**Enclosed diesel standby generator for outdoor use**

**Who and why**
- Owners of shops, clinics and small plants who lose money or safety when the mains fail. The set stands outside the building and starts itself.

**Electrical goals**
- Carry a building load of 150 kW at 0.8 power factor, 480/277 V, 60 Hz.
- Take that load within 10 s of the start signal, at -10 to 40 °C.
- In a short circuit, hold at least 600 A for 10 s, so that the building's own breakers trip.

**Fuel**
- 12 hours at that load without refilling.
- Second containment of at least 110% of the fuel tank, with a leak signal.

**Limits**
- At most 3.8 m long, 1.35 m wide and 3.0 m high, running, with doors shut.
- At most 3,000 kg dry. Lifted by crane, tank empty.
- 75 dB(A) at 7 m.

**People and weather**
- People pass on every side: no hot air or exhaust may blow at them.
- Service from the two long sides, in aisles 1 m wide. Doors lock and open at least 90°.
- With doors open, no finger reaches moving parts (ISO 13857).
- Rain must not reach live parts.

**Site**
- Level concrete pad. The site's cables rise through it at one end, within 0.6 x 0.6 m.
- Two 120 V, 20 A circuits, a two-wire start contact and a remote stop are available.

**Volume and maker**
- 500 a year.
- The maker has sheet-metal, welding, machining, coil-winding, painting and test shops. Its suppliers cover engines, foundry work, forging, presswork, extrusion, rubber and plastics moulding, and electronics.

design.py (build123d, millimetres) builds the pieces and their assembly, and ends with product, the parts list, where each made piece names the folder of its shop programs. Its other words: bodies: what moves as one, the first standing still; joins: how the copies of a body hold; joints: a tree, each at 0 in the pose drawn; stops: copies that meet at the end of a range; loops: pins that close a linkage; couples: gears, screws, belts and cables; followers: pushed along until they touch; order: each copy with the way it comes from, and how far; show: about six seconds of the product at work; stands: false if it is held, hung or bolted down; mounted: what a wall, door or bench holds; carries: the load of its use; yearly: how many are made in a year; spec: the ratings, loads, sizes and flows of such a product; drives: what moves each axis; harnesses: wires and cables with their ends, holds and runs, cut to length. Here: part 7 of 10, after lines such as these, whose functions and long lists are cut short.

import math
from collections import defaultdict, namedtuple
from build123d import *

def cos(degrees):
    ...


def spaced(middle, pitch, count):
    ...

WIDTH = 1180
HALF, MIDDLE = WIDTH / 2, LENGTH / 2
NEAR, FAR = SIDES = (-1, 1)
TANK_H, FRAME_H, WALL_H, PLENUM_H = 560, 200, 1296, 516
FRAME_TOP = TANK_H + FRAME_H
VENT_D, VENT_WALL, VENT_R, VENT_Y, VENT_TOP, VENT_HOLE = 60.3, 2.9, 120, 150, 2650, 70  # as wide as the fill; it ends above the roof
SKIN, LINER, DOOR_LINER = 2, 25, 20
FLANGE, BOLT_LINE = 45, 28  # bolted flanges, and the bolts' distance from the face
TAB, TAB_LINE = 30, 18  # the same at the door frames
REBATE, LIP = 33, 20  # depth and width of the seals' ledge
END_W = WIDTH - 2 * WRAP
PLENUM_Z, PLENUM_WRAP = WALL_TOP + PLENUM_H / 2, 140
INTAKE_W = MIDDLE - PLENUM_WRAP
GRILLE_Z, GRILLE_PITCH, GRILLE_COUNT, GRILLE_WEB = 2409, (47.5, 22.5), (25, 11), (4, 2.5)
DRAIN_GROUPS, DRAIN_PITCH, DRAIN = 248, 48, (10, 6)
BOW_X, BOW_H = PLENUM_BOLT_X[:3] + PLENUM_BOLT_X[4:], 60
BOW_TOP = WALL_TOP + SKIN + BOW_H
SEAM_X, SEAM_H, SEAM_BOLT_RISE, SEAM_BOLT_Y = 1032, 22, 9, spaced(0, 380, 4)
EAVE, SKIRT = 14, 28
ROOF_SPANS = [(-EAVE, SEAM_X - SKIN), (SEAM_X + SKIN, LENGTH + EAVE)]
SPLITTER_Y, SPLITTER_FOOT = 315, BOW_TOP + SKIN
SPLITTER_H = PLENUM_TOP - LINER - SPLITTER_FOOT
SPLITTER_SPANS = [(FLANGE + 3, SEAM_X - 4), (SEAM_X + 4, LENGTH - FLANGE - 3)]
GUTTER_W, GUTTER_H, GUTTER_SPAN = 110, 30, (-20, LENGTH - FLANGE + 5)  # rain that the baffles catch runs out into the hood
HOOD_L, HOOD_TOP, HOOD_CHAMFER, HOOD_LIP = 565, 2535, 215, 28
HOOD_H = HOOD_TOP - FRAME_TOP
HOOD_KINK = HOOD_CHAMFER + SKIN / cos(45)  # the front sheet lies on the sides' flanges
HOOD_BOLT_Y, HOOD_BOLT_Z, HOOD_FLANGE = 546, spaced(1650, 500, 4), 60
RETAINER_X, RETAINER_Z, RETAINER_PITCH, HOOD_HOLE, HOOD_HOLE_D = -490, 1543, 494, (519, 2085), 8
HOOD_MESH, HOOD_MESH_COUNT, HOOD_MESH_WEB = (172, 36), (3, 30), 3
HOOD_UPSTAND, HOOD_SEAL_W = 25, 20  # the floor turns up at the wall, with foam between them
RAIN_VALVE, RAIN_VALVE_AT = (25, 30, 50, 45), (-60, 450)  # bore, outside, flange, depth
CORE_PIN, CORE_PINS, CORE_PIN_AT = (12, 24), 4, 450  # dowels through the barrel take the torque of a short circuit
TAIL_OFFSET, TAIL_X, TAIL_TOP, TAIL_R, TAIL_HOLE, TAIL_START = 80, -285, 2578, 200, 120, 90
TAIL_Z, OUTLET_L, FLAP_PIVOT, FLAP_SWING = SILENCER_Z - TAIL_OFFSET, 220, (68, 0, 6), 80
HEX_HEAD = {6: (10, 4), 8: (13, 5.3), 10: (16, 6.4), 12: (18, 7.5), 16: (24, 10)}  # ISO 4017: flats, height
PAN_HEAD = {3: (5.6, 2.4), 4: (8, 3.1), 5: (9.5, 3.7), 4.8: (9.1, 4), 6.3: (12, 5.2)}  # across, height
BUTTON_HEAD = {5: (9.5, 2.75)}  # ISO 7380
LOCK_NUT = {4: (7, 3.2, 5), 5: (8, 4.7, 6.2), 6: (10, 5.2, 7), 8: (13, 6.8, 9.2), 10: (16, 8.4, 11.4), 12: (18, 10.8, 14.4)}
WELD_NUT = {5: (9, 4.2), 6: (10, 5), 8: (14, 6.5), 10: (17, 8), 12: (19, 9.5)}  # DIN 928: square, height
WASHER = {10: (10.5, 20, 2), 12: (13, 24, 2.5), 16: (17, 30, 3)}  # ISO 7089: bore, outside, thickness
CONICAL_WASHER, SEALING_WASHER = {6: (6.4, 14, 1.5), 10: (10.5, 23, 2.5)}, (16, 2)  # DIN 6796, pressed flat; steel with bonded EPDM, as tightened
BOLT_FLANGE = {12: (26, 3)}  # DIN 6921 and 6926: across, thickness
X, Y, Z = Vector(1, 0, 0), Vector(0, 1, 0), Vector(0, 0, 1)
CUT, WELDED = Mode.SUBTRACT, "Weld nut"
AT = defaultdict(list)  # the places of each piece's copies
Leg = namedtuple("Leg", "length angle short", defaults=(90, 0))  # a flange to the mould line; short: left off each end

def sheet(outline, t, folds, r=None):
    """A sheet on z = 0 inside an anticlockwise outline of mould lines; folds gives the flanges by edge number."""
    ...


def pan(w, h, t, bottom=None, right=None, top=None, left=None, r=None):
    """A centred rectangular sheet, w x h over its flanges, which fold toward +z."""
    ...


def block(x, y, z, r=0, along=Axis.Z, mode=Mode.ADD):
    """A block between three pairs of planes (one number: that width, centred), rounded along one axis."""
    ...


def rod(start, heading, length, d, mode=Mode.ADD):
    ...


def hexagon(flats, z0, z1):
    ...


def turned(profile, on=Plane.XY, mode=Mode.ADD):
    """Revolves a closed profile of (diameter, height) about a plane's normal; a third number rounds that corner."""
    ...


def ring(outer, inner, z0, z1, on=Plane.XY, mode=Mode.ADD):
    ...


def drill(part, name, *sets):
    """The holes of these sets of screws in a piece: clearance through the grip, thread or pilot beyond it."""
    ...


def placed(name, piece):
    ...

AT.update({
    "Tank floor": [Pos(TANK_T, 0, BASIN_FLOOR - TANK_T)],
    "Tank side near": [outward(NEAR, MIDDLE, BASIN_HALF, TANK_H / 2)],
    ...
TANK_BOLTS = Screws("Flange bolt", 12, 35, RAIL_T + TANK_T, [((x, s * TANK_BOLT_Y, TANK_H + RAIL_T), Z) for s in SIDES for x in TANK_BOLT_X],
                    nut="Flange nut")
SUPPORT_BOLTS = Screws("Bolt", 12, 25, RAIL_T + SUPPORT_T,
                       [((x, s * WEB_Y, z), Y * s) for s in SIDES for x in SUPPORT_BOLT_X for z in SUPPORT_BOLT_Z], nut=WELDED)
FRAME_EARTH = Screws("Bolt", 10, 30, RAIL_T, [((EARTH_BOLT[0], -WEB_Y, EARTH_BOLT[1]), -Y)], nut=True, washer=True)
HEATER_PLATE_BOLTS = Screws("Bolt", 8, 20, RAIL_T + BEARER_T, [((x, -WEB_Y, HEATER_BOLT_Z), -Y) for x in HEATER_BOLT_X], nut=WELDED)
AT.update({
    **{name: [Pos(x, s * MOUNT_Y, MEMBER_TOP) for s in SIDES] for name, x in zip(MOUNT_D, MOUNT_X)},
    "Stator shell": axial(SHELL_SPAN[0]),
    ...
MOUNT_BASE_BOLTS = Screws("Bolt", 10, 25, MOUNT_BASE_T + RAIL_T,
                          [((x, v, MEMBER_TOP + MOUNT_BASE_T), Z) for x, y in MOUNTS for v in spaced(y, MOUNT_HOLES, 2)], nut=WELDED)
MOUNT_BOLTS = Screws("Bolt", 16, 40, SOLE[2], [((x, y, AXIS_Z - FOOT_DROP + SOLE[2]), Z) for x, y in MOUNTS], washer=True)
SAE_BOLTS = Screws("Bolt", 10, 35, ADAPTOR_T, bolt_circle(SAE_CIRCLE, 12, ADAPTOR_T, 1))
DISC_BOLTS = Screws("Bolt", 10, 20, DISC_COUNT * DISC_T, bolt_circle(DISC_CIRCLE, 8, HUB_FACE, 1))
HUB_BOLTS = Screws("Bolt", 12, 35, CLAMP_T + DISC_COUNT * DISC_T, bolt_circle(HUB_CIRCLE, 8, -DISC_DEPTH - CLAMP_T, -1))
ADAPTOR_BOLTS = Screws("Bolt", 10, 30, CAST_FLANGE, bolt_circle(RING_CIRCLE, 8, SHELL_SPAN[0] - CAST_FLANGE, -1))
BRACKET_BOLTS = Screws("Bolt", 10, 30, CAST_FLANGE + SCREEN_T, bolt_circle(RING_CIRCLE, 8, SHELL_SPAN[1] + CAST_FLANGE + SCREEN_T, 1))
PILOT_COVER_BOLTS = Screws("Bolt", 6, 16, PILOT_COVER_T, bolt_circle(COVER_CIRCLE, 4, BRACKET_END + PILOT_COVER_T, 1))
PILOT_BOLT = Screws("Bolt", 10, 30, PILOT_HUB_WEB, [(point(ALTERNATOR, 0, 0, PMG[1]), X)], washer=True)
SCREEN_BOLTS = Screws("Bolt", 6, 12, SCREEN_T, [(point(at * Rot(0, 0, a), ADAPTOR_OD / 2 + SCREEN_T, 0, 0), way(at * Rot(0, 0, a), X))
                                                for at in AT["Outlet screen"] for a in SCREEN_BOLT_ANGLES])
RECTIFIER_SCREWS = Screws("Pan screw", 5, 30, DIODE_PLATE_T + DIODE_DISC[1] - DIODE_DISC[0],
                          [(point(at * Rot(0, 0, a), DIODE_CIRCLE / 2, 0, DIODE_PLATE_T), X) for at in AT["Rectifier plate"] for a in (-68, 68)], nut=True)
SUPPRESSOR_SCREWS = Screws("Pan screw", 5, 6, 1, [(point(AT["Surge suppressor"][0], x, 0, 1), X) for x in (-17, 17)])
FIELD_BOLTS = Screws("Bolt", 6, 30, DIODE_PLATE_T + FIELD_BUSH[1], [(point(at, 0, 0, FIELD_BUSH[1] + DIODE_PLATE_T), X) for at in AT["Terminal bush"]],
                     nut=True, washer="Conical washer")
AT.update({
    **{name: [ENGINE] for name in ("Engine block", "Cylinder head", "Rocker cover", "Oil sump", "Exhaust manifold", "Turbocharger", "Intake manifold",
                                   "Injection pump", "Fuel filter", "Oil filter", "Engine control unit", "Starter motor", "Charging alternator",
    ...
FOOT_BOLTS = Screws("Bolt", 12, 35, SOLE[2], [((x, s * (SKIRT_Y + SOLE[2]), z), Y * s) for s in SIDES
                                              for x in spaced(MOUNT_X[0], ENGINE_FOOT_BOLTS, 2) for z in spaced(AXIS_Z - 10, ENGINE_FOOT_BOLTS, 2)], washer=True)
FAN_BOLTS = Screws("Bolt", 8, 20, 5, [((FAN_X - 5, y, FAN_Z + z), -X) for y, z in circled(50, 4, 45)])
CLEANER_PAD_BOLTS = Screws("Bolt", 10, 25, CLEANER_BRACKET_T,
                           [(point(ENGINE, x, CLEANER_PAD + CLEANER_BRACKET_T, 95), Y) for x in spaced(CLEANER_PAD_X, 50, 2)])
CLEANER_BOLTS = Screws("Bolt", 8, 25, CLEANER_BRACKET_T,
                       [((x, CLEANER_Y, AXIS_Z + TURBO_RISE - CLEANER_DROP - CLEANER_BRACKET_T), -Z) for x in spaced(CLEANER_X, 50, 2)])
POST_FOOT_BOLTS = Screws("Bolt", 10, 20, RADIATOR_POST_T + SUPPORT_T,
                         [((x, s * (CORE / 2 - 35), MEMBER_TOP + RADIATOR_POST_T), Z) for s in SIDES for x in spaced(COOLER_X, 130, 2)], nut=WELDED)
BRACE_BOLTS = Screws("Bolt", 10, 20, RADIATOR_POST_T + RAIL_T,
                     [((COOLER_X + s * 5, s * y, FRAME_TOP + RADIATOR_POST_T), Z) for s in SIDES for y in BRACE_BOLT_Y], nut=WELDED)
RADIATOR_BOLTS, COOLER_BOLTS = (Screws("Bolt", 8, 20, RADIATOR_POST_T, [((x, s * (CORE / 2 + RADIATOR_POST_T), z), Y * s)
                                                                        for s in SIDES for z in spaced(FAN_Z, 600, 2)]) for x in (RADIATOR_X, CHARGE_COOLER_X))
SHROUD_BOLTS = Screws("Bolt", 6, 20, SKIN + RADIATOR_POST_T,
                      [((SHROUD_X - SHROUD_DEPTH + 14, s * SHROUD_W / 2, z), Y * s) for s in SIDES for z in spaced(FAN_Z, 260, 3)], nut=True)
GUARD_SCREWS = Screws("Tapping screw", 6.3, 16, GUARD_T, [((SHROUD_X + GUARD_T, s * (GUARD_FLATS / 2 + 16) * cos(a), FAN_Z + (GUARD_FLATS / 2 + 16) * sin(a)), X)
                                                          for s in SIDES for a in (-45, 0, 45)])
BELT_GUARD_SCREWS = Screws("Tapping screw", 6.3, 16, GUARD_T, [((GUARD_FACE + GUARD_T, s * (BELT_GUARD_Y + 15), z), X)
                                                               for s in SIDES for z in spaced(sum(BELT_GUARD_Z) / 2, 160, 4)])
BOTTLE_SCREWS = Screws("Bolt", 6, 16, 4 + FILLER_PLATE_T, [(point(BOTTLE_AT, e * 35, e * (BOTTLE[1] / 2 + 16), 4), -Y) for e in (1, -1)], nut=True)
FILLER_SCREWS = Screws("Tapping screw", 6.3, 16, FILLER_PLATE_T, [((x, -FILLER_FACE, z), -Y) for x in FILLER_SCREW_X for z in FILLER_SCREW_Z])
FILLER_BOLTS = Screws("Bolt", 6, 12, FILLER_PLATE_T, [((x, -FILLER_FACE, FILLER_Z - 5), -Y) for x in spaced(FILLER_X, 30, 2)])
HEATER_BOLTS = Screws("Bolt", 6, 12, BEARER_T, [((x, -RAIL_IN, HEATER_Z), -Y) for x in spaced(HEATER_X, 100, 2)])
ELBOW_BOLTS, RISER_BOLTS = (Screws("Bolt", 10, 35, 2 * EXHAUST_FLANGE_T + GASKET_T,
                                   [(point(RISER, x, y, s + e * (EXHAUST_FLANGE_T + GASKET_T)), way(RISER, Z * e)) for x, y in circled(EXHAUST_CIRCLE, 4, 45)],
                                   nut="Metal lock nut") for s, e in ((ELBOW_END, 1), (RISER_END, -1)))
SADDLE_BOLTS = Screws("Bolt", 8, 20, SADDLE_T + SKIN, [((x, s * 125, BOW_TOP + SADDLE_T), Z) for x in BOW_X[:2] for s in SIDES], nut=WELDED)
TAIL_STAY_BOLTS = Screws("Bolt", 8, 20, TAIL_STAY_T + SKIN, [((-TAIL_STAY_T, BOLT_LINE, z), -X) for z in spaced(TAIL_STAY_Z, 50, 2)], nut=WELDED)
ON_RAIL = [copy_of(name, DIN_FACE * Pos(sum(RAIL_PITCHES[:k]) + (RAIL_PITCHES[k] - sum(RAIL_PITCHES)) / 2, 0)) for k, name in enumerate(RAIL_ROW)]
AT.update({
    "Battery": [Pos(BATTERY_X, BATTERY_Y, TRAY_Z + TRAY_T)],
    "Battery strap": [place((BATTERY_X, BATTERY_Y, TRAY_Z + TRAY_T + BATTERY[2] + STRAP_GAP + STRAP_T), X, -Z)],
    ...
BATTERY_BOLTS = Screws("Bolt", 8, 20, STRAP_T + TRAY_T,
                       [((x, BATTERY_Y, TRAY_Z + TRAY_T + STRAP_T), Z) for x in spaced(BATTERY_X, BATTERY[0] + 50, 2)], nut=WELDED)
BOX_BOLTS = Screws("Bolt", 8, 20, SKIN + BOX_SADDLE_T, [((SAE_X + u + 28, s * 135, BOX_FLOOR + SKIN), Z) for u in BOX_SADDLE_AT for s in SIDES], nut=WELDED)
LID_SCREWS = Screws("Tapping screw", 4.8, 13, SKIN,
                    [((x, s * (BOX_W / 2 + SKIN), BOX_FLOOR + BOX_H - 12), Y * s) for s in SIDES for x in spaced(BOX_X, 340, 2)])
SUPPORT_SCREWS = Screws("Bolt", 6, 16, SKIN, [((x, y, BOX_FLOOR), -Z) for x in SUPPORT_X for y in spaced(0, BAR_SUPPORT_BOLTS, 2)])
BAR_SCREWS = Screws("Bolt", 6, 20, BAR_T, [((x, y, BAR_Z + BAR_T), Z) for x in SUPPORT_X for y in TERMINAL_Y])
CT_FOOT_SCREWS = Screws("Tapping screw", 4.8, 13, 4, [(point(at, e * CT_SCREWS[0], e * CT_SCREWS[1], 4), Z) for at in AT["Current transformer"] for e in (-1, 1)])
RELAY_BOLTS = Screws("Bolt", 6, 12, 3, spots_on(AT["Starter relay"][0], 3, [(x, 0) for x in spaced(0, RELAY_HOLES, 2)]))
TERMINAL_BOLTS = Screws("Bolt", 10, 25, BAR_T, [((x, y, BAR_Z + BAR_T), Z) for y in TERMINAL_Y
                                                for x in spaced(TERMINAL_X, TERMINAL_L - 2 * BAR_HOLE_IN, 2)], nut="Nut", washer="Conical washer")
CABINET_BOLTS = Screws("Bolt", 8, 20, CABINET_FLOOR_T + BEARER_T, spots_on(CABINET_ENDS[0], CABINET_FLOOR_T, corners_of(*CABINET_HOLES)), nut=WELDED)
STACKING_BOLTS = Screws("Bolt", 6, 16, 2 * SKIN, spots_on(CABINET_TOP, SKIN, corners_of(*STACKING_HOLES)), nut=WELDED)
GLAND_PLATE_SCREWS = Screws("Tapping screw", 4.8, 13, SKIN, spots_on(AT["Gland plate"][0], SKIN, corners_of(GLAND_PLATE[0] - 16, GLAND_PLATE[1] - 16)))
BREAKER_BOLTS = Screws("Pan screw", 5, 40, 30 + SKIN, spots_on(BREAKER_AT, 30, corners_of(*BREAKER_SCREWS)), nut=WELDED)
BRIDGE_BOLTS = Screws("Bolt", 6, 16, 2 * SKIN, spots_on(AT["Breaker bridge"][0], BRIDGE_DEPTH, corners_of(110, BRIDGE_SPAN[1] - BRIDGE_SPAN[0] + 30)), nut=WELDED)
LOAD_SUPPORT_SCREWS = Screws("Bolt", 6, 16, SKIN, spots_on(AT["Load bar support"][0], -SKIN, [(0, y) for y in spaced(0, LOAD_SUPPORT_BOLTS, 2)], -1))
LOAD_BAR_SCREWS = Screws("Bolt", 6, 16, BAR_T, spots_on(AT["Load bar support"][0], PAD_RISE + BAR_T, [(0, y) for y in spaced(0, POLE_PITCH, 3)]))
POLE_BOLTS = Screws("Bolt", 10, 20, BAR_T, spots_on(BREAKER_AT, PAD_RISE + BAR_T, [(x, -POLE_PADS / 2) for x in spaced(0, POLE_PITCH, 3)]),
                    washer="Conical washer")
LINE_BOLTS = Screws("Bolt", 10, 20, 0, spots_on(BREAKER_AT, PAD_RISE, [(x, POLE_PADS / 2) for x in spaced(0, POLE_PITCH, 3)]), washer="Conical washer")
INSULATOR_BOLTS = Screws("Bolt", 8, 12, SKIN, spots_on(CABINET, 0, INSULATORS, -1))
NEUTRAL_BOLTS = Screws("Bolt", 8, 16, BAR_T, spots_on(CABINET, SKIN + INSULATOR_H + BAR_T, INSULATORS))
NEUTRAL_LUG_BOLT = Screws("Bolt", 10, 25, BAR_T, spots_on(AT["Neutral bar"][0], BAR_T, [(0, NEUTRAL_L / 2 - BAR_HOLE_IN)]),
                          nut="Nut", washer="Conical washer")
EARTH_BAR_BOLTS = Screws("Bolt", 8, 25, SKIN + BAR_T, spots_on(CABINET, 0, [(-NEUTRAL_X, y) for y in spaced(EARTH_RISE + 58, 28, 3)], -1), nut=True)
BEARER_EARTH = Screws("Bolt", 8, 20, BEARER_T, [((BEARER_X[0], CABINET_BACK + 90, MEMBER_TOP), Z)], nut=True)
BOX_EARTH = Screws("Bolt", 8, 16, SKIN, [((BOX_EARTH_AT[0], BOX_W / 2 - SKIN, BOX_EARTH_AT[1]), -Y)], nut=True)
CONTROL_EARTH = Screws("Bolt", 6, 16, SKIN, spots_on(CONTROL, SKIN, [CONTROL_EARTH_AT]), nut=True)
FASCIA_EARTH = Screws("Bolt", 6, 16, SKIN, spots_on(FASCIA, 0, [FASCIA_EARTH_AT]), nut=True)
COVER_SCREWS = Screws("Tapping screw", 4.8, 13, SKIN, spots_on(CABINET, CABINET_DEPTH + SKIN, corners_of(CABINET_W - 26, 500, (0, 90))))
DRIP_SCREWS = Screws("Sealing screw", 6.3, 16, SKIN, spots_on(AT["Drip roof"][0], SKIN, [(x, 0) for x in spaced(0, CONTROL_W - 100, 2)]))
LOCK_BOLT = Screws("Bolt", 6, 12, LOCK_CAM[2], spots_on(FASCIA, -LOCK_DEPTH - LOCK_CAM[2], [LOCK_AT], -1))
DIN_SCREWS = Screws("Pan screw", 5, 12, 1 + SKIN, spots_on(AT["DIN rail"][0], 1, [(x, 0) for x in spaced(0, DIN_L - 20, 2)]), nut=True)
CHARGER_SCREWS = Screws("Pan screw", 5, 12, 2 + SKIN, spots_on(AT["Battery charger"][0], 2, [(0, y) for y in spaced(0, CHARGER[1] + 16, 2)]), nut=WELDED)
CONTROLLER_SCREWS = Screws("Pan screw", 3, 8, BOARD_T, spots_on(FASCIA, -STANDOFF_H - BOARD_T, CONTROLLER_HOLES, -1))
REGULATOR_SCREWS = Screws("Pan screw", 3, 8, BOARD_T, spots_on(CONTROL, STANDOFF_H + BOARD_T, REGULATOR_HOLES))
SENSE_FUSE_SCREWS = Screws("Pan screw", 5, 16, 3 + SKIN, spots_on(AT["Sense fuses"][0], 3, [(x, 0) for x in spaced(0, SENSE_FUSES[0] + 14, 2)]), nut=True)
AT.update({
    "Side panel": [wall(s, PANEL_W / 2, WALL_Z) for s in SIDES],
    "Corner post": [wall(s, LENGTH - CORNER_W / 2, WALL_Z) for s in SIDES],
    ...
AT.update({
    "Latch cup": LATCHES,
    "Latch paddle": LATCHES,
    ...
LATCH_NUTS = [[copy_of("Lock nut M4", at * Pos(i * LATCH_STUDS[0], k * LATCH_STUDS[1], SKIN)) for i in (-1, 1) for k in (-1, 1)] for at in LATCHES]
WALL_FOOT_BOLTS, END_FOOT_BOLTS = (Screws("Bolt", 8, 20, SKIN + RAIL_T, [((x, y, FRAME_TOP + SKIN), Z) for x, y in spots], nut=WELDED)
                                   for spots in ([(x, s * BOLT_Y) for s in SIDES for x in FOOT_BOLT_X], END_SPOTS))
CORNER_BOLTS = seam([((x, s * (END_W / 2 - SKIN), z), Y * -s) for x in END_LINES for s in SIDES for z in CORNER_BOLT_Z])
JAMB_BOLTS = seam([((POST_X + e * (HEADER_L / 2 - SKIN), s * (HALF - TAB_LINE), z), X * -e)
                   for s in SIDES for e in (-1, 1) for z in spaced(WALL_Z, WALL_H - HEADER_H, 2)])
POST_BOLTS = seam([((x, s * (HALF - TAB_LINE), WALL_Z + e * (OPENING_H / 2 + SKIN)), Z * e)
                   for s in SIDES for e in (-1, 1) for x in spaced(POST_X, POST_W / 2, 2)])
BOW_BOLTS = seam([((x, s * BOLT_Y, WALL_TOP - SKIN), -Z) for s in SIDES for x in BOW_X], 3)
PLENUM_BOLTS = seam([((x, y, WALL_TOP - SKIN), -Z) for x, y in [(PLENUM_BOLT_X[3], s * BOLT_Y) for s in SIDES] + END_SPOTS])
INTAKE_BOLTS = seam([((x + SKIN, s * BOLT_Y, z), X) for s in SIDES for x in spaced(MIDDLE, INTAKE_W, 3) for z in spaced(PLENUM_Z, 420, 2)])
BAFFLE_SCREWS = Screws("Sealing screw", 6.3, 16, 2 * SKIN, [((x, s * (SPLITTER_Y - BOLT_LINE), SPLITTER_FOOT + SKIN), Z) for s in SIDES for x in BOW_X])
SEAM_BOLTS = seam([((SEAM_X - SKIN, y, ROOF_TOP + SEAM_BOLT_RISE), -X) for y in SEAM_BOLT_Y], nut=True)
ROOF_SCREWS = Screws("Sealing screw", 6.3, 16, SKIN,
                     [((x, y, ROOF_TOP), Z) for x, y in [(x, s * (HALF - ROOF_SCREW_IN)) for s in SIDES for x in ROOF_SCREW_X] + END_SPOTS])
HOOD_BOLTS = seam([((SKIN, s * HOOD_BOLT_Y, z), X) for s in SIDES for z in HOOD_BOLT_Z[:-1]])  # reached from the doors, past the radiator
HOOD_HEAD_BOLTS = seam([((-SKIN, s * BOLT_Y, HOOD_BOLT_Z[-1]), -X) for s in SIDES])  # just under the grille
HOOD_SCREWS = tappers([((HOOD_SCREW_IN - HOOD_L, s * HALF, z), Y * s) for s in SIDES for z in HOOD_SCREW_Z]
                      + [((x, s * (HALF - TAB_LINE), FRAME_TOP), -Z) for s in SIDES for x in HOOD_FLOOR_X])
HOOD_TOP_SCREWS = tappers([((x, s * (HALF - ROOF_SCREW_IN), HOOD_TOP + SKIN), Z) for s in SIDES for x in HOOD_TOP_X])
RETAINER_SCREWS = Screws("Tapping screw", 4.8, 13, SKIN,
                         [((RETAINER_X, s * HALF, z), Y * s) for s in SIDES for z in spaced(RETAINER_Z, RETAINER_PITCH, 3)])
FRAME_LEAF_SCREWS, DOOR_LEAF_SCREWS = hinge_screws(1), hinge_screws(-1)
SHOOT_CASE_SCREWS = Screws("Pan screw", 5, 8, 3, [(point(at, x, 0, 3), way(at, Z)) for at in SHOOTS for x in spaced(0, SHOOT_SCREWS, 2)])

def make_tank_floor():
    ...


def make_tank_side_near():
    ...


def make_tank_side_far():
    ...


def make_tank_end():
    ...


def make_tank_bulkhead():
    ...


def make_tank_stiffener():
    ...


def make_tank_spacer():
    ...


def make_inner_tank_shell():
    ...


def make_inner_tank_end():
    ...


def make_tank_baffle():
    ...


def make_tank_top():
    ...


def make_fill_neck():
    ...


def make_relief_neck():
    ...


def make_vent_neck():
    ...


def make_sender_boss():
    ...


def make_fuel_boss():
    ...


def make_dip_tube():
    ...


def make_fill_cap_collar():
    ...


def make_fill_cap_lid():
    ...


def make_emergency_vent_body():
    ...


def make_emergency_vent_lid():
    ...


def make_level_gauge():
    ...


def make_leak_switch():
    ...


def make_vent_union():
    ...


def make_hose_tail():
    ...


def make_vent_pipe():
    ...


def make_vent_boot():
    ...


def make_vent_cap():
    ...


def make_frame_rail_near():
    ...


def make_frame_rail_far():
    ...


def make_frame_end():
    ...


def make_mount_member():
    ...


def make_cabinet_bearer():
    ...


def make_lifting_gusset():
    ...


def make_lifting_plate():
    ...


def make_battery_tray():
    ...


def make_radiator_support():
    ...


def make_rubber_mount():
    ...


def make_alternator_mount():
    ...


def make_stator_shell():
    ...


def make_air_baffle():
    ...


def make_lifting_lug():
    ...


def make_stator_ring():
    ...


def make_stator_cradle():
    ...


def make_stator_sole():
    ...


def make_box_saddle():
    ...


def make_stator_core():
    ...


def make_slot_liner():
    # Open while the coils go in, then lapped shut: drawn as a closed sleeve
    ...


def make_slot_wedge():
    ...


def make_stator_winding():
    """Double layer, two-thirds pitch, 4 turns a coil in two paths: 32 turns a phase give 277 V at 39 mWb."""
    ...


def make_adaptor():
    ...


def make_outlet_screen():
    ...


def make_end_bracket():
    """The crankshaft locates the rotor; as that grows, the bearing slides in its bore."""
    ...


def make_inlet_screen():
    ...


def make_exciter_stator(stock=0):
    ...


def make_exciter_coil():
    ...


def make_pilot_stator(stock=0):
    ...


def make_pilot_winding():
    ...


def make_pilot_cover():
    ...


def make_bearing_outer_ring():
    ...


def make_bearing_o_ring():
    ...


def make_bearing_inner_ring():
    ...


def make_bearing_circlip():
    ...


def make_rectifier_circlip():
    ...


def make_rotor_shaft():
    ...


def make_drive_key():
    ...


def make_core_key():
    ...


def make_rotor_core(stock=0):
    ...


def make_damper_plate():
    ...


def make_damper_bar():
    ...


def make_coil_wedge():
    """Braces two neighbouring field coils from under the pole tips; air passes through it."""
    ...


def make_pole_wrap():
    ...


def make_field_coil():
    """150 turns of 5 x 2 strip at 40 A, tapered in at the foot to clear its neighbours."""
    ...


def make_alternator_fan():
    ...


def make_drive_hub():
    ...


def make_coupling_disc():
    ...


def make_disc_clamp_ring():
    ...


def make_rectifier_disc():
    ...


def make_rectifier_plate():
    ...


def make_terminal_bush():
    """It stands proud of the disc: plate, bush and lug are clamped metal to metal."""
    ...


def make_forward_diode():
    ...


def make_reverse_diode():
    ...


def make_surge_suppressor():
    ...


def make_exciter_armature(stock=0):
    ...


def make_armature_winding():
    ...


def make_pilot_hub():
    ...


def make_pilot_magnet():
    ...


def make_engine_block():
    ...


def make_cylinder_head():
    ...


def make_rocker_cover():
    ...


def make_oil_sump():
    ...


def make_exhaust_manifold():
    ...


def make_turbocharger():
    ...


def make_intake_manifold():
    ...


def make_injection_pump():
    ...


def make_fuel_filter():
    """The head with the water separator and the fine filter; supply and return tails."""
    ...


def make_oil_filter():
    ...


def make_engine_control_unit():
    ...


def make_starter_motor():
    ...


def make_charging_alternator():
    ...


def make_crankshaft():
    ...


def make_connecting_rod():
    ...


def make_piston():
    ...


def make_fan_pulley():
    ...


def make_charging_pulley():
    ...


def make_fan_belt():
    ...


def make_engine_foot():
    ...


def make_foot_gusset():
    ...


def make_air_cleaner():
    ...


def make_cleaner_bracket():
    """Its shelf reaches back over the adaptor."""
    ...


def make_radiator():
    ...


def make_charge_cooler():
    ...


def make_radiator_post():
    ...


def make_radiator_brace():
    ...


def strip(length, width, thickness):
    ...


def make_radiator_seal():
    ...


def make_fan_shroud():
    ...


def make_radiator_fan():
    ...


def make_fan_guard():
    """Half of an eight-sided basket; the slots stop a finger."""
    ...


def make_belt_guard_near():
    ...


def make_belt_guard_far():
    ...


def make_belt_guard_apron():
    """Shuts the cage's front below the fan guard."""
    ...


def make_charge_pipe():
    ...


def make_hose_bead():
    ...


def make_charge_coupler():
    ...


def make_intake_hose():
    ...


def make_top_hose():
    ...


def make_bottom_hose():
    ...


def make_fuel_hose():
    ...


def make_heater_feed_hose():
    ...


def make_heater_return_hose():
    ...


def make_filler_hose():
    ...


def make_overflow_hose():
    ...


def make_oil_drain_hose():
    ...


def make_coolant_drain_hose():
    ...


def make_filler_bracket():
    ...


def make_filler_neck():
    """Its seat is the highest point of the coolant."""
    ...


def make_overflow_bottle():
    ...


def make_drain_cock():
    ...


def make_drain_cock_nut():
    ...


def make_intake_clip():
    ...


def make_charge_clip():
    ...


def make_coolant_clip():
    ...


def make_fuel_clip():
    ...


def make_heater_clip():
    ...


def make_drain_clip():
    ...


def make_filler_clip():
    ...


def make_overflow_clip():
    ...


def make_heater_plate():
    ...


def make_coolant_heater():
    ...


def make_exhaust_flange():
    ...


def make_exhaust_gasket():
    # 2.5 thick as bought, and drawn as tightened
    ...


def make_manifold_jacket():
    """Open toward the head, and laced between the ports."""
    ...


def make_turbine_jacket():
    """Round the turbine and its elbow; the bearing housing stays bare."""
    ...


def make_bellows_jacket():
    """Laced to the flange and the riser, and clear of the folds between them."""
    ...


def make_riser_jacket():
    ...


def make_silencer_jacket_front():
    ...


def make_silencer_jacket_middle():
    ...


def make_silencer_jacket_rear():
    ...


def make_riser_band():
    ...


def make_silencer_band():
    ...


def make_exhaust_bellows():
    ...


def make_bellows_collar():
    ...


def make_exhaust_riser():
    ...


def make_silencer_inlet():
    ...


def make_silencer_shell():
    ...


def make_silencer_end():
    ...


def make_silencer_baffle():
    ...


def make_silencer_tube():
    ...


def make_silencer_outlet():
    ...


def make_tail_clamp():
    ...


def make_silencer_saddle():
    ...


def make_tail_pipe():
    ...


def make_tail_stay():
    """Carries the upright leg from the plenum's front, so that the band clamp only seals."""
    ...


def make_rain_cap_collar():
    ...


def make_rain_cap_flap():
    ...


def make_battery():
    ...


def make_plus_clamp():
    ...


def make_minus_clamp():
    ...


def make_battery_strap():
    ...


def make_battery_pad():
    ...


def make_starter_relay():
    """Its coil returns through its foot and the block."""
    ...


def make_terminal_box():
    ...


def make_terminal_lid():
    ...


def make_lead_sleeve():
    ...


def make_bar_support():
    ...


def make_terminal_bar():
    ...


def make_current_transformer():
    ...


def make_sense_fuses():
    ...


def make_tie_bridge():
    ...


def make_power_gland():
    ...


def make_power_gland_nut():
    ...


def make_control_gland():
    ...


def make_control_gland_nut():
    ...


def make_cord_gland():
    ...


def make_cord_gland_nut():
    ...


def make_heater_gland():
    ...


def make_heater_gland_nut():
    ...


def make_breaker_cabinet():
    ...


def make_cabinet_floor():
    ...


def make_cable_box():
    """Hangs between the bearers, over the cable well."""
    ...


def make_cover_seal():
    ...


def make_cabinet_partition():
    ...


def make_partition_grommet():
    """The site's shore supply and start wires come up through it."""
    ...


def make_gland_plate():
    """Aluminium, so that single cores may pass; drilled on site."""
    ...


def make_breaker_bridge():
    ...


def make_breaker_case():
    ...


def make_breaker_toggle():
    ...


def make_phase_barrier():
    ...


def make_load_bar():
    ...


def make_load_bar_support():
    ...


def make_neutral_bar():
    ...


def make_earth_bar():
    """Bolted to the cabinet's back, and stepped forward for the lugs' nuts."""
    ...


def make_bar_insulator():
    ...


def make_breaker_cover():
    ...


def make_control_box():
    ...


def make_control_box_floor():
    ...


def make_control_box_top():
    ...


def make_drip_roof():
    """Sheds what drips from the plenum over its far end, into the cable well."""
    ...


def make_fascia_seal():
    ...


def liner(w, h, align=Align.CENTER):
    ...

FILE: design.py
# ---- Intake plenum and roof

def make_intake_panel():
    drains = [x for middle in spaced(0, DRAIN_GROUPS, 5) for x in spaced(middle, DRAIN_PITCH, 3)]
    with BuildPart() as p:
        pan(INTAKE_W, PLENUM_H, SKIN, *[FLANGE] * 4)
        drill(p, "Intake panel", BOW_BOLTS, INTAKE_BOLTS, ROOF_SCREWS)
        with Locations([(x, -PLENUM_H / 2) for x in drains]):
            Box(DRAIN[0], 2 * DRAIN[1], 2 * DRAIN[1], mode=CUT)  # rain leaves through the lower bend
        with Locations((0, GRILLE_Z - PLENUM_Z)), GridLocations(*GRILLE_PITCH, *GRILLE_COUNT):
            Box(GRILLE_PITCH[0] - GRILLE_WEB[0], GRILLE_PITCH[1] - GRILLE_WEB[1], 3 * SKIN, mode=CUT)
    return p.part


def plenum_end(name):
    with BuildPart() as p:
        pan(WIDTH, PLENUM_H, SKIN, FLANGE, [PLENUM_WRAP, FLANGE], FLANGE, [PLENUM_WRAP, FLANGE])
        drill(p, name, PLENUM_BOLTS, INTAKE_BOLTS, ROOF_SCREWS, HOOD_HEAD_BOLTS, TAIL_STAY_BOLTS)
    return p.part


def make_plenum_front():
    with BuildPart() as p:
        add(plenum_end("Plenum front"))
        rod((0, TAIL_Z - PLENUM_Z, 0), Z, SKIN, TAIL_HOLE, CUT)
        with BuildSketch(), Locations([(s * SPLITTER_Y, BOW_TOP + GUTTER_H / 2 - PLENUM_Z) for s in SIDES]):
            RectangleRounded(GUTTER_W + 2, GUTTER_H + 2, 1)
        extrude(amount=SKIN, mode=CUT)
    return p.part


def make_plenum_rear():
    return plenum_end("Plenum rear")


def make_plenum_bow():
    with BuildPart() as p:
        pan(WIDTH - 5 * SKIN, BOW_H, SKIN, bottom=FLANGE, top=FLANGE)
        drill(p, "Plenum bow", BOW_BOLTS, BAFFLE_SCREWS, SADDLE_BOLTS)
    return p.part


def make_plenum_gutter():
    """The baffles stand in it on a bed of sealant, which also shuts the corners of its stop end."""
    with BuildPart() as p:
        pan(GUTTER_SPAN[1] - GUTTER_SPAN[0], GUTTER_W, SKIN, GUTTER_H, GUTTER_H, GUTTER_H, r=3)
        drill(p, "Plenum gutter", BAFFLE_SCREWS)
    return p.part


def baffle(name, span):
    with BuildPart() as p:
        pan(span[1] - span[0], SPLITTER_H, SKIN, bottom=FLANGE, top=FLANGE)
        drill(p, name, BAFFLE_SCREWS)
    return p.part


def make_front_baffle():
    return baffle("Front baffle", SPLITTER_SPANS[0])


def make_rear_baffle():
    return baffle("Rear baffle", SPLITTER_SPANS[1])


def roof(name, span):
    with BuildPart() as p:
        pan(span[1] - span[0], WIDTH + 2 * EAVE, SKIN, SKIRT, Leg(SEAM_H, -90), SKIRT, SKIRT)
        drill(p, name, ROOF_SCREWS, SEAM_BOLTS)
    return p.part


def make_front_roof():
    return roof("Front roof", ROOF_SPANS[0])

def vented(name, piece):
    """With the hole for the tank's vent."""
    with BuildPart() as p:
        add(piece)
        rod((AT[name][0].inverse() * AT["Vent boot"][0]).position, Z, SKIN + LINER, VENT_HOLE, CUT)
    return p.part


def make_rear_roof():
    return vented("Rear roof", roof("Rear roof", ROOF_SPANS[1]))


def make_seam_cap():
    with BuildPart() as p:
        with BuildSketch(Plane.XZ):
            with Locations((0, -2)):
                RectangleRounded(2 * SKIN + 5, 9, 1.5)
            Rectangle(2 * SKIN, 9, align=(Align.CENTER, Align.MAX), mode=CUT)
        extrude(amount=HALF + EAVE - 2 * SKIN, both=True)
    return p.part


def make_plenum_rear_liner():
    return liner(END_W - 2 * LINER, PLENUM_H - 2 * LINER)


def make_intake_liner():
    return liner(INTAKE_W - 2 * LINER, 160, (Align.CENTER, Align.MIN))


def make_front_baffle_liner():
    return liner(SPLITTER_SPANS[0][1] - SPLITTER_SPANS[0][0], SPLITTER_H - GUTTER_H)


def make_rear_baffle_liner():
    return liner(SPLITTER_SPANS[1][1] - SPLITTER_SPANS[1][0], SPLITTER_H - GUTTER_H)


def make_front_roof_liner():
    return liner(SPLITTER_SPANS[0][1] - SPLITTER_SPANS[0][0], WIDTH - 2 * FLANGE - 6)


def make_rear_roof_liner():
    return vented("Rear roof liner", liner(SPLITTER_SPANS[1][1] - SPLITTER_SPANS[1][0], WIDTH - 2 * FLANGE - 6))


# ---- Discharge hood

def make_hood_side_near():
    with BuildPart() as p:
        sheet([(0, 0), (HOOD_L - HOOD_CHAMFER, 0), (HOOD_L, HOOD_CHAMFER), (HOOD_L, HOOD_H), (0, HOOD_H)], SKIN,
              {0: TAB, 1: Leg(TAB, 90, 6), 3: TAB, 4: HOOD_FLANGE})
        rod((HOOD_HOLE[0], HOOD_HOLE[1] - FRAME_TOP, 0), Z, SKIN, HOOD_HOLE_D, CUT)
        drill(p, "Hood side near", HOOD_BOLTS, HOOD_HEAD_BOLTS, HOOD_SCREWS, HOOD_TOP_SCREWS, RETAINER_SCREWS)
    return p.part


def make_hood_side_far():
    near = make_hood_side_near()
    with BuildPart() as p:
        mirror(near, Plane.YZ)
    return p.part


def make_hood_front():
    half, high, run = HALF - SKIN, (HOOD_H - HOOD_KINK) / 2, HOOD_KINK - SKIN
    with BuildPart() as p:
        sheet([(-half, -high), (half, -high), (half, high - 2 * SKIN), (-half, high - 2 * SKIN)], SKIN,
              {0: [Leg(run / cos(45), 45), Leg(HOOD_L - run - SKIN, 45), HOOD_UPSTAND], 1: TAB, 3: TAB})
        for at in AT["Rain valve"]:
            rod((AT["Hood front"][0].inverse() * at).position, Y, SKIN, RAIN_VALVE[0], CUT)
        drill(p, "Hood front", HOOD_SCREWS)
    return p.part


def make_hood_seal():
    """Lies between the floor's upstand and the wall, and ends at the sides' flanges."""
    return strip(2 * (HALF - HOOD_FLANGE), HOOD_SEAL_W, SKIN)


def duckbill(d, half, lip, depth):
    """A round that flattens toward a lip."""
    with BuildPart() as p:
        with BuildSketch(Plane.XZ):
            Polygon((-half, 0), (-lip, -depth), (lip, -depth), (half, 0), align=None)
        extrude(amount=d, both=True)
        ring(d, 0, -depth - 1, 1, mode=Mode.INTERSECT)
    return p.part


def make_rain_valve():
    """Drawn with its lips shut; the rain that stands in it opens them."""
    bore, outside, across_flange, depth = RAIN_VALVE
    with BuildPart() as p:
        ring(across_flange, bore, -3, 0)
        add(duckbill(outside, outside, 2.5, depth))
        add(duckbill(bore, outside - 3, 0.3, depth - 2), mode=CUT)
    return p.part


def make_hood_grille():
    pipe_x = TAIL_X + HOOD_L / 2 + SKIN
    slots = [(x, y) for x in spaced(0, HOOD_MESH[0], HOOD_MESH_COUNT[0]) for y in spaced(0, HOOD_MESH[1], HOOD_MESH_COUNT[1])
             if abs(x - pipe_x) > (TAIL_HOLE + HOOD_MESH[0]) / 2 or abs(y) > (TAIL_HOLE + HOOD_MESH[1]) / 2]
    with BuildPart() as p:
        pan(HOOD_L + 2 * SKIN, WIDTH, SKIN, left=HOOD_LIP)
        drill(p, "Hood grille", HOOD_TOP_SCREWS)
        rod((pipe_x, 0, 0), Z, SKIN, TAIL_HOLE, CUT)
        with Locations(slots):
            Box(HOOD_MESH[0] - HOOD_MESH_WEB, HOOD_MESH[1] - HOOD_MESH_WEB, 3 * SKIN, mode=CUT)
    return p.part


def make_liner_retainer():
    with BuildPart() as p:
        pan(TAB, 2 * RETAINER_PITCH + 100, SKIN, right=[LINER, Leg(LIP, -90)])
        drill(p, "Liner retainer", RETAINER_SCREWS)
    return p.part


def make_hood_side_liner():
    return liner(-RETAINER_X - TAB / 2 - TAB, HOOD_H - HOOD_CHAMFER, (Align.MIN, Align.CENTER))


def make_hood_front_liner():
    return liner(WIDTH - 2 * TAB - 10, HOOD_H - HOOD_CHAMFER - 2 * TAB)


# ---- Standard fasteners

def make_bolt(d, length):
    flats, height = HEX_HEAD[d]
    with BuildPart() as p:
        hexagon(flats, 0, height)
        turned([(flats * 0.95, height), (flats * 1.3, height), (flats * 1.3, height - flats / 10)], mode=CUT)
        turned([(0, 0), (d, 0), (d, 0.6 - length), (d - 1.2, -length), (0, -length)])
    return p.part


def make_flange_bolt(d, length):
    across, thickness = BOLT_FLANGE[d]
    with BuildPart() as p:
        add(Pos(0, 0, thickness) * make_bolt(d, length + thickness))
        rod((0, 0, 0), Z, thickness, across)
    return p.part


def make_pan_screw(d, length, heads=PAN_HEAD, tip=0.5):
    across, height = heads[d]
    with BuildPart() as p:
        rod((0, 0, 0), Z, height, across)
        fillet(p.edges().sort_by(Axis.Z)[-1], height * 0.7)
        turned([(0, 0), (d, 0), (d, tip - length), (d - max(tip, 1), -length), (0, -length)])
        with BuildSketch(Plane.XY.offset(height)):
            RegularPolygon(d * 0.3, 6, major_radius=False)
        extrude(amount=-height * 0.6, mode=CUT)
    return p.part


def make_button_screw(d, length):
    return make_pan_screw(d, length, BUTTON_HEAD)


def make_tapping_screw(d, length):
    return make_pan_screw(d, length, tip=0.8 * d)


def make_sealing_screw(d, length):
    """The length counts from the washer's underside."""
    outside, thickness = SEALING_WASHER
    with BuildPart() as p:
        add(Pos(0, 0, thickness) * make_tapping_screw(d, length + thickness))
        rod((0, 0, 0), Z, thickness, outside)
    return p.part


def make_lock_nut(d):
    flats, height, overall = LOCK_NUT[d]
    with BuildPart() as p:
        hexagon(flats, 0, height)
        turned([(0, height), (flats * 0.94, height), (flats * 0.8, overall), (0, overall)])
        Hole(d / 2)
    return p.part


def make_flange_nut(d):
    across, thickness = BOLT_FLANGE[d]
    with BuildPart() as p:
        add(make_lock_nut(d))
        ring(across, d, 0, thickness)
    return p.part


def make_metal_lock_nut(d):
    flats, _, _ = LOCK_NUT[d]
    with BuildPart() as p:
        hexagon(flats, 0, 0.8 * d)
        turned([(0, 0.8 * d), (flats * 0.94, 0.8 * d), (flats * 0.75, d), (0, d)])
        Hole(d / 2)
    return p.part


def make_nut(d):
    flats, height, _ = LOCK_NUT[d]
    with BuildPart() as p:
        hexagon(flats, 0, height)
        Hole(d / 2)
    return p.part


def make_weld_nut(d):
    square, height = WELD_NUT[d]
    with BuildPart() as p:
        block(square, square, (0, height))
        chamfer(p.edges().filter_by(Axis.Z), square / 10)
        Hole(d / 2)
    return p.part


def make_dowel(d, length):
    with BuildPart() as p:
        rod((0, 0, 0), Z, length, d)
        chamfer(p.edges().filter_by(GeomType.CIRCLE), d / 10)
    return p.part


def make_washer(d, sizes=WASHER):
    bore, outside, thickness = sizes[d]
    with BuildPart() as p:
        ring(outside, bore, 0, thickness)
    return p.part


# ==================== Assembly ====================

if __name__ == "__main__":
    assembly = Compound(children=[
        *placed("Tank floor", make_tank_floor()),  # Tank floor
        *placed("Tank side near", make_tank_side_near()),  # Tank side near
        *placed("Tank side far", make_tank_side_far()),  # Tank side far
        *placed("Tank end", make_tank_end()),  # Tank end
        *placed("Tank bulkhead", make_tank_bulkhead()),  # Tank bulkhead
        *placed("Tank stiffener", make_tank_stiffener()),  # Tank stiffener
        *placed("Tank spacer", make_tank_spacer()),  # Tank spacer
        *placed("Inner tank shell", make_inner_tank_shell()),  # Inner tank shell
        *placed("Inner tank end", make_inner_tank_end()),  # Inner tank end
        *placed("Tank baffle", make_tank_baffle()),  # Tank baffle
        *placed("Tank top", make_tank_top()),  # Tank top
        *placed("Fill neck", make_fill_neck()),  # Fill neck
        *placed("Relief neck", make_relief_neck()),  # Relief neck
        *placed("Vent neck", make_vent_neck()),  # Vent neck
        *placed("Sender boss", make_sender_boss()),  # Sender boss
        *placed("Fuel boss", make_fuel_boss()),  # Fuel boss
        *placed("Dip tube", make_dip_tube()),  # Dip tube
        *placed("Fill cap collar", make_fill_cap_collar()),  # Fill cap collar
        *placed("Fill cap lid", make_fill_cap_lid()),  # Fill cap lid
        *placed("Emergency vent body", make_emergency_vent_body()),  # Emergency vent body
        *placed("Emergency vent lid", make_emergency_vent_lid()),  # Emergency vent lid
        *placed("Level gauge", make_level_gauge()),  # Level gauge
        *placed("Leak switch", make_leak_switch()),  # Leak switch
        *placed("Vent union", make_vent_union()),  # Vent union
        *placed("Hose tail", make_hose_tail()),  # Hose tail
        *placed("Vent pipe", make_vent_pipe()),  # Vent pipe
        *placed("Vent boot", make_vent_boot()),  # Vent boot
        *placed("Vent cap", make_vent_cap()),  # Vent cap
        *placed("Frame rail near", make_frame_rail_near()),  # Frame rail near
        *placed("Frame rail far", make_frame_rail_far()),  # Frame rail far
        *placed("Frame end", make_frame_end()),  # Frame end
        *placed("Mount member", make_mount_member()),  # Mount member
        *placed("Cabinet bearer", make_cabinet_bearer()),  # Cabinet bearer
        *placed("Lifting gusset", make_lifting_gusset()),  # Lifting gusset
        *placed("Lifting plate", make_lifting_plate()),  # Lifting plate
        *placed("Battery tray", make_battery_tray()),  # Battery tray
        *placed("Radiator support", make_radiator_support()),  # Radiator support
        *placed("Rubber mount", make_rubber_mount()),  # Rubber mount
        *placed("Alternator mount", make_alternator_mount()),  # Alternator mount
        *placed("Stator shell", make_stator_shell()),  # Stator shell
        *placed("Air baffle", make_air_baffle()),  # Air baffle
        *placed("Lifting lug", make_lifting_lug()),  # Lifting lug
        *placed("Stator ring", make_stator_ring()),  # Stator ring
        *placed("Stator cradle", make_stator_cradle()),  # Stator cradle
        *placed("Stator sole", make_stator_sole()),  # Stator sole
        *placed("Box saddle", make_box_saddle()),  # Box saddle
        *placed("Stator core", make_stator_core()),  # Stator core
        *placed("Core pin", make_dowel(*CORE_PIN)),  # Core pin
        *placed("Slot liner", make_slot_liner()),  # Slot liner
        *placed("Slot wedge", make_slot_wedge()),  # Slot wedge
        *placed("Stator winding", make_stator_winding()),  # Stator winding
        *placed("Adaptor", make_adaptor()),  # Adaptor
        *placed("Outlet screen", make_outlet_screen()),  # Outlet screen
        *placed("End bracket", make_end_bracket()),  # End bracket
        *placed("Inlet screen", make_inlet_screen()),  # Inlet screen
        *placed("Exciter stator", make_exciter_stator()),  # Exciter stator
        *placed("Exciter coil", make_exciter_coil()),  # Exciter coil
        *placed("Pilot stator", make_pilot_stator()),  # Pilot stator
        *placed("Pilot winding", make_pilot_winding()),  # Pilot winding
        *placed("Pilot cover", make_pilot_cover()),  # Pilot cover
        *placed("Bearing outer ring", make_bearing_outer_ring()),  # Bearing outer ring
        *placed("Bearing O-ring", make_bearing_o_ring()),  # Bearing O-ring
        *placed("Bearing inner ring", make_bearing_inner_ring()),  # Bearing inner ring
        *placed("Bearing circlip", make_bearing_circlip()),  # Bearing circlip
        *placed("Rectifier circlip", make_rectifier_circlip()),  # Rectifier circlip
        *placed("Rotor shaft", make_rotor_shaft()),  # Rotor shaft
        *placed("Drive key", make_drive_key()),  # Drive key
        *placed("Core key", make_core_key()),  # Core key
        *placed("Rotor core", make_rotor_core()),  # Rotor core
        *placed("Damper plate", make_damper_plate()),  # Damper plate
        *placed("Damper bar", make_damper_bar()),  # Damper bar
        *placed("Coil wedge", make_coil_wedge()),  # Coil wedge
        *placed("Pole wrap", make_pole_wrap()),  # Pole wrap
        *placed("Field coil", make_field_coil()),  # Field coil
        *placed("Alternator fan", make_alternator_fan()),  # Alternator fan
        *placed("Drive hub", make_drive_hub()),  # Drive hub
        *placed("Coupling disc", make_coupling_disc()),  # Coupling disc
        *placed("Disc clamp ring", make_disc_clamp_ring()),  # Disc clamp ring
        *placed("Rectifier disc", make_rectifier_disc()),  # Rectifier disc
        *placed("Rectifier plate", make_rectifier_plate()),  # Rectifier plate
        *placed("Terminal bush", make_terminal_bush()),  # Terminal bush
        *placed("Forward diode", make_forward_diode()),  # Forward diode
        *placed("Reverse diode", make_reverse_diode()),  # Reverse diode
        *placed("Surge suppressor", make_surge_suppressor()),  # Surge suppressor
        *placed("Exciter armature", make_exciter_armature()),  # Exciter armature
        *placed("Armature winding", make_armature_winding()),  # Armature winding
        *placed("Pilot hub", make_pilot_hub()),  # Pilot hub
        *placed("Pilot magnet", make_pilot_magnet()),  # Pilot magnet
        *placed("Engine block", make_engine_block()),  # Engine block
        *placed("Cylinder head", make_cylinder_head()),  # Cylinder head
        *placed("Rocker cover", make_rocker_cover()),  # Rocker cover
        *placed("Oil sump", make_oil_sump()),  # Oil sump
        *placed("Exhaust manifold", make_exhaust_manifold()),  # Exhaust manifold
        *placed("Turbocharger", make_turbocharger()),  # Turbocharger
        *placed("Intake manifold", make_intake_manifold()),  # Intake manifold
        *placed("Injection pump", make_injection_pump()),  # Injection pump
        *placed("Fuel filter", make_fuel_filter()),  # Fuel filter
        *placed("Oil filter", make_oil_filter()),  # Oil filter
        *placed("Engine control unit", make_engine_control_unit()),  # Engine control unit
        *placed("Starter motor", make_starter_motor()),  # Starter motor
        *placed("Charging alternator", make_charging_alternator()),  # Charging alternator
        *placed("Crankshaft", make_crankshaft()),  # Crankshaft
        *placed("Connecting rod", make_connecting_rod()),  # Connecting rod
        *placed("Piston", make_piston()),  # Piston
        *placed("Fan pulley", make_fan_pulley()),  # Fan pulley
        *placed("Charging pulley", make_charging_pulley()),  # Charging pulley
        *placed("Fan belt", make_fan_belt()),  # Fan belt
        *placed("Engine foot", make_engine_foot()),  # Engine foot
        *placed("Foot gusset", make_foot_gusset()),  # Foot gusset
        *placed("Air cleaner", make_air_cleaner()),  # Air cleaner
        *placed("Cleaner bracket", make_cleaner_bracket()),  # Cleaner bracket
        *placed("Radiator", make_radiator()),  # Radiator
        *placed("Charge cooler", make_charge_cooler()),  # Charge cooler
        *placed("Radiator post", make_radiator_post()),  # Radiator post
        *placed("Radiator brace", make_radiator_brace()),  # Radiator brace
        *placed("Radiator seal", make_radiator_seal()),  # Radiator seal
        *placed("Fan shroud", make_fan_shroud()),  # Fan shroud
        *placed("Radiator fan", make_radiator_fan()),  # Radiator fan
        *placed("Fan guard", make_fan_guard()),  # Fan guard
        *placed("Belt guard near", make_belt_guard_near()),  # Belt guard near
        *placed("Belt guard far", make_belt_guard_far()),  # Belt guard far
        *placed("Belt guard apron", make_belt_guard_apron()),  # Belt guard apron
        *placed("Charge pipe", make_charge_pipe()),  # Charge pipe
        *placed("Hose bead", make_hose_bead()),  # Hose bead
        *placed("Charge coupler", make_charge_coupler()),  # Charge coupler
        *placed("Intake hose", make_intake_hose()),  # Intake hose
        *placed("Top hose", make_top_hose()),  # Top hose
        *placed("Bottom hose", make_bottom_hose()),  # Bottom hose
        *placed("Fuel hose", make_fuel_hose()),  # Fuel hose
        *placed("Heater feed hose", make_heater_feed_hose()),  # Heater feed hose
        *placed("Heater return hose", make_heater_return_hose()),  # Heater return hose
        *placed("Overflow hose", make_overflow_hose()),  # Overflow hose
        *placed("Oil drain hose", make_oil_drain_hose()),  # Oil drain hose
        *placed("Coolant drain hose", make_coolant_drain_hose()),  # Coolant drain hose
        *placed("Overflow bottle", make_overflow_bottle()),  # Overflow bottle
        *placed("Filler bracket", make_filler_bracket()),  # Filler bracket
        *placed("Filler neck", make_filler_neck()),  # Filler neck
        *placed("Filler hose", make_filler_hose()),  # Filler hose
        *placed("Filler clip", make_filler_clip()),  # Filler clip
        *placed("Drain cock", make_drain_cock()),  # Drain cock
        *placed("Drain cock nut", make_drain_cock_nut()),  # Drain cock nut
        *placed("Intake clip", make_intake_clip()),  # Intake clip
        *placed("Charge clip", make_charge_clip()),  # Charge clip
        *placed("Coolant clip", make_coolant_clip()),  # Coolant clip
        *placed("Fuel clip", make_fuel_clip()),  # Fuel clip
        *placed("Heater clip", make_heater_clip()),  # Heater clip
        *placed("Drain clip", make_drain_clip()),  # Drain clip
        *placed("Overflow clip", make_overflow_clip()),  # Overflow clip
        *placed("Heater plate", make_heater_plate()),  # Heater plate
        *placed("Coolant heater", make_coolant_heater()),  # Coolant heater
        *placed("Exhaust flange", make_exhaust_flange()),  # Exhaust flange
        *placed("Exhaust gasket", make_exhaust_gasket()),  # Exhaust gasket
        *placed("Riser jacket", make_riser_jacket()),  # Riser jacket
        *placed("Manifold jacket", make_manifold_jacket()),  # Manifold jacket
        *placed("Turbine jacket", make_turbine_jacket()),  # Turbine jacket
        *placed("Bellows jacket", make_bellows_jacket()),  # Bellows jacket
        *placed("Silencer jacket front", make_silencer_jacket_front()),  # Silencer jacket front
        *placed("Silencer jacket middle", make_silencer_jacket_middle()),  # Silencer jacket middle
        *placed("Silencer jacket rear", make_silencer_jacket_rear()),  # Silencer jacket rear
        *placed("Riser band", make_riser_band()),  # Riser band

        *placed("Silencer band", make_silencer_band()),  # Silencer band
        *placed("Exhaust bellows", make_exhaust_bellows()),  # Exhaust bellows
        *placed("Bellows collar", make_bellows_collar()),  # Bellows collar
        *placed("Exhaust riser", make_exhaust_riser()),  # Exhaust riser
        *placed("Silencer inlet", make_silencer_inlet()),  # Silencer inlet
        *placed("Silencer shell", make_silencer_shell()),  # Silencer shell
        *placed("Silencer end", make_silencer_end()),  # Silencer end
        *placed("Silencer baffle", make_silencer_baffle()),  # Silencer baffle
        *placed("Silencer tube", make_silencer_tube()),  # Silencer tube
        *placed("Silencer outlet", make_silencer_outlet()),  # Silencer outlet
        *placed("Tail clamp", make_tail_clamp()),  # Tail clamp
        *placed("Silencer saddle", make_silencer_saddle()),  # Silencer saddle
        *placed("Tail pipe", make_tail_pipe()),  # Tail pipe
        *placed("Tail stay", make_tail_stay()),  # Tail stay
        *placed("Rain cap collar", make_rain_cap_collar()),  # Rain cap collar
        *placed("Rain cap flap", make_rain_cap_flap()),  # Rain cap flap
        *placed("Battery", make_battery()),  # Battery
        *placed("Plus clamp", make_plus_clamp()),  # Plus clamp
        *placed("Minus clamp", make_minus_clamp()),  # Minus clamp
        *placed("Battery strap", make_battery_strap()),  # Battery strap
        *placed("Battery pad", make_battery_pad()),  # Battery pad
        *placed("Starter relay", make_starter_relay()),  # Starter relay
        *placed("Terminal box", make_terminal_box()),  # Terminal box
        *placed("Terminal lid", make_terminal_lid()),  # Terminal lid
        *placed("Lead sleeve", make_lead_sleeve()),  # Lead sleeve
        *placed("Bar support", make_bar_support()),  # Bar support
        *placed("Terminal bar", make_terminal_bar()),  # Terminal bar
        *placed("Current transformer", make_current_transformer()),  # Current transformer
        *placed("Sense fuses", make_sense_fuses()),  # Sense fuses
        *placed("Tie bridge", make_tie_bridge()),  # Tie bridge
        *placed("Power gland", make_power_gland()),  # Power gland
        *placed("Power gland nut", make_power_gland_nut()),  # Power gland nut
        *placed("Control gland", make_control_gland()),  # Control gland
        *placed("Control gland nut", make_control_gland_nut()),  # Control gland nut
        *placed("Cord gland", make_cord_gland()),  # Cord gland
        *placed("Cord gland nut", make_cord_gland_nut()),  # Cord gland nut
        *placed("Heater gland", make_heater_gland()),  # Heater gland
        *placed("Heater gland nut", make_heater_gland_nut()),  # Heater gland nut
        *placed("Breaker cabinet", make_breaker_cabinet()),  # Breaker cabinet
        *placed("Control box top", make_control_box_top()),  # Control box top
        *placed("Cabinet floor", make_cabinet_floor()),  # Cabinet floor
        *placed("Cable box", make_cable_box()),  # Cable box
        *placed("Cabinet partition", make_cabinet_partition()),  # Cabinet partition
        *placed("Partition grommet", make_partition_grommet()),  # Partition grommet
        *placed("Cover seal", make_cover_seal()),  # Cover seal
        *placed("Gland plate", make_gland_plate()),  # Gland plate
        *placed("Breaker bridge", make_breaker_bridge()),  # Breaker bridge
        *placed("Breaker case", make_breaker_case()),  # Breaker case
        *placed("Breaker toggle", make_breaker_toggle()),  # Breaker toggle
        *placed("Load bar", make_load_bar()),  # Load bar
        *placed("Load bar support", make_load_bar_support()),  # Load bar support
        *placed("Phase barrier", make_phase_barrier()),  # Phase barrier
        *placed("Neutral bar", make_neutral_bar()),  # Neutral bar
        *placed("Earth bar", make_earth_bar()),  # Earth bar
        *placed("Bar insulator", make_bar_insulator()),  # Bar insulator
        *placed("Breaker cover", make_breaker_cover()),  # Breaker cover
        *placed("Control box", make_control_box()),  # Control box
        *placed("Control box floor", make_control_box_floor()),  # Control box floor
        *placed("Drip roof", make_drip_roof()),  # Drip roof
        *placed("Fascia seal", make_fascia_seal()),  # Fascia seal
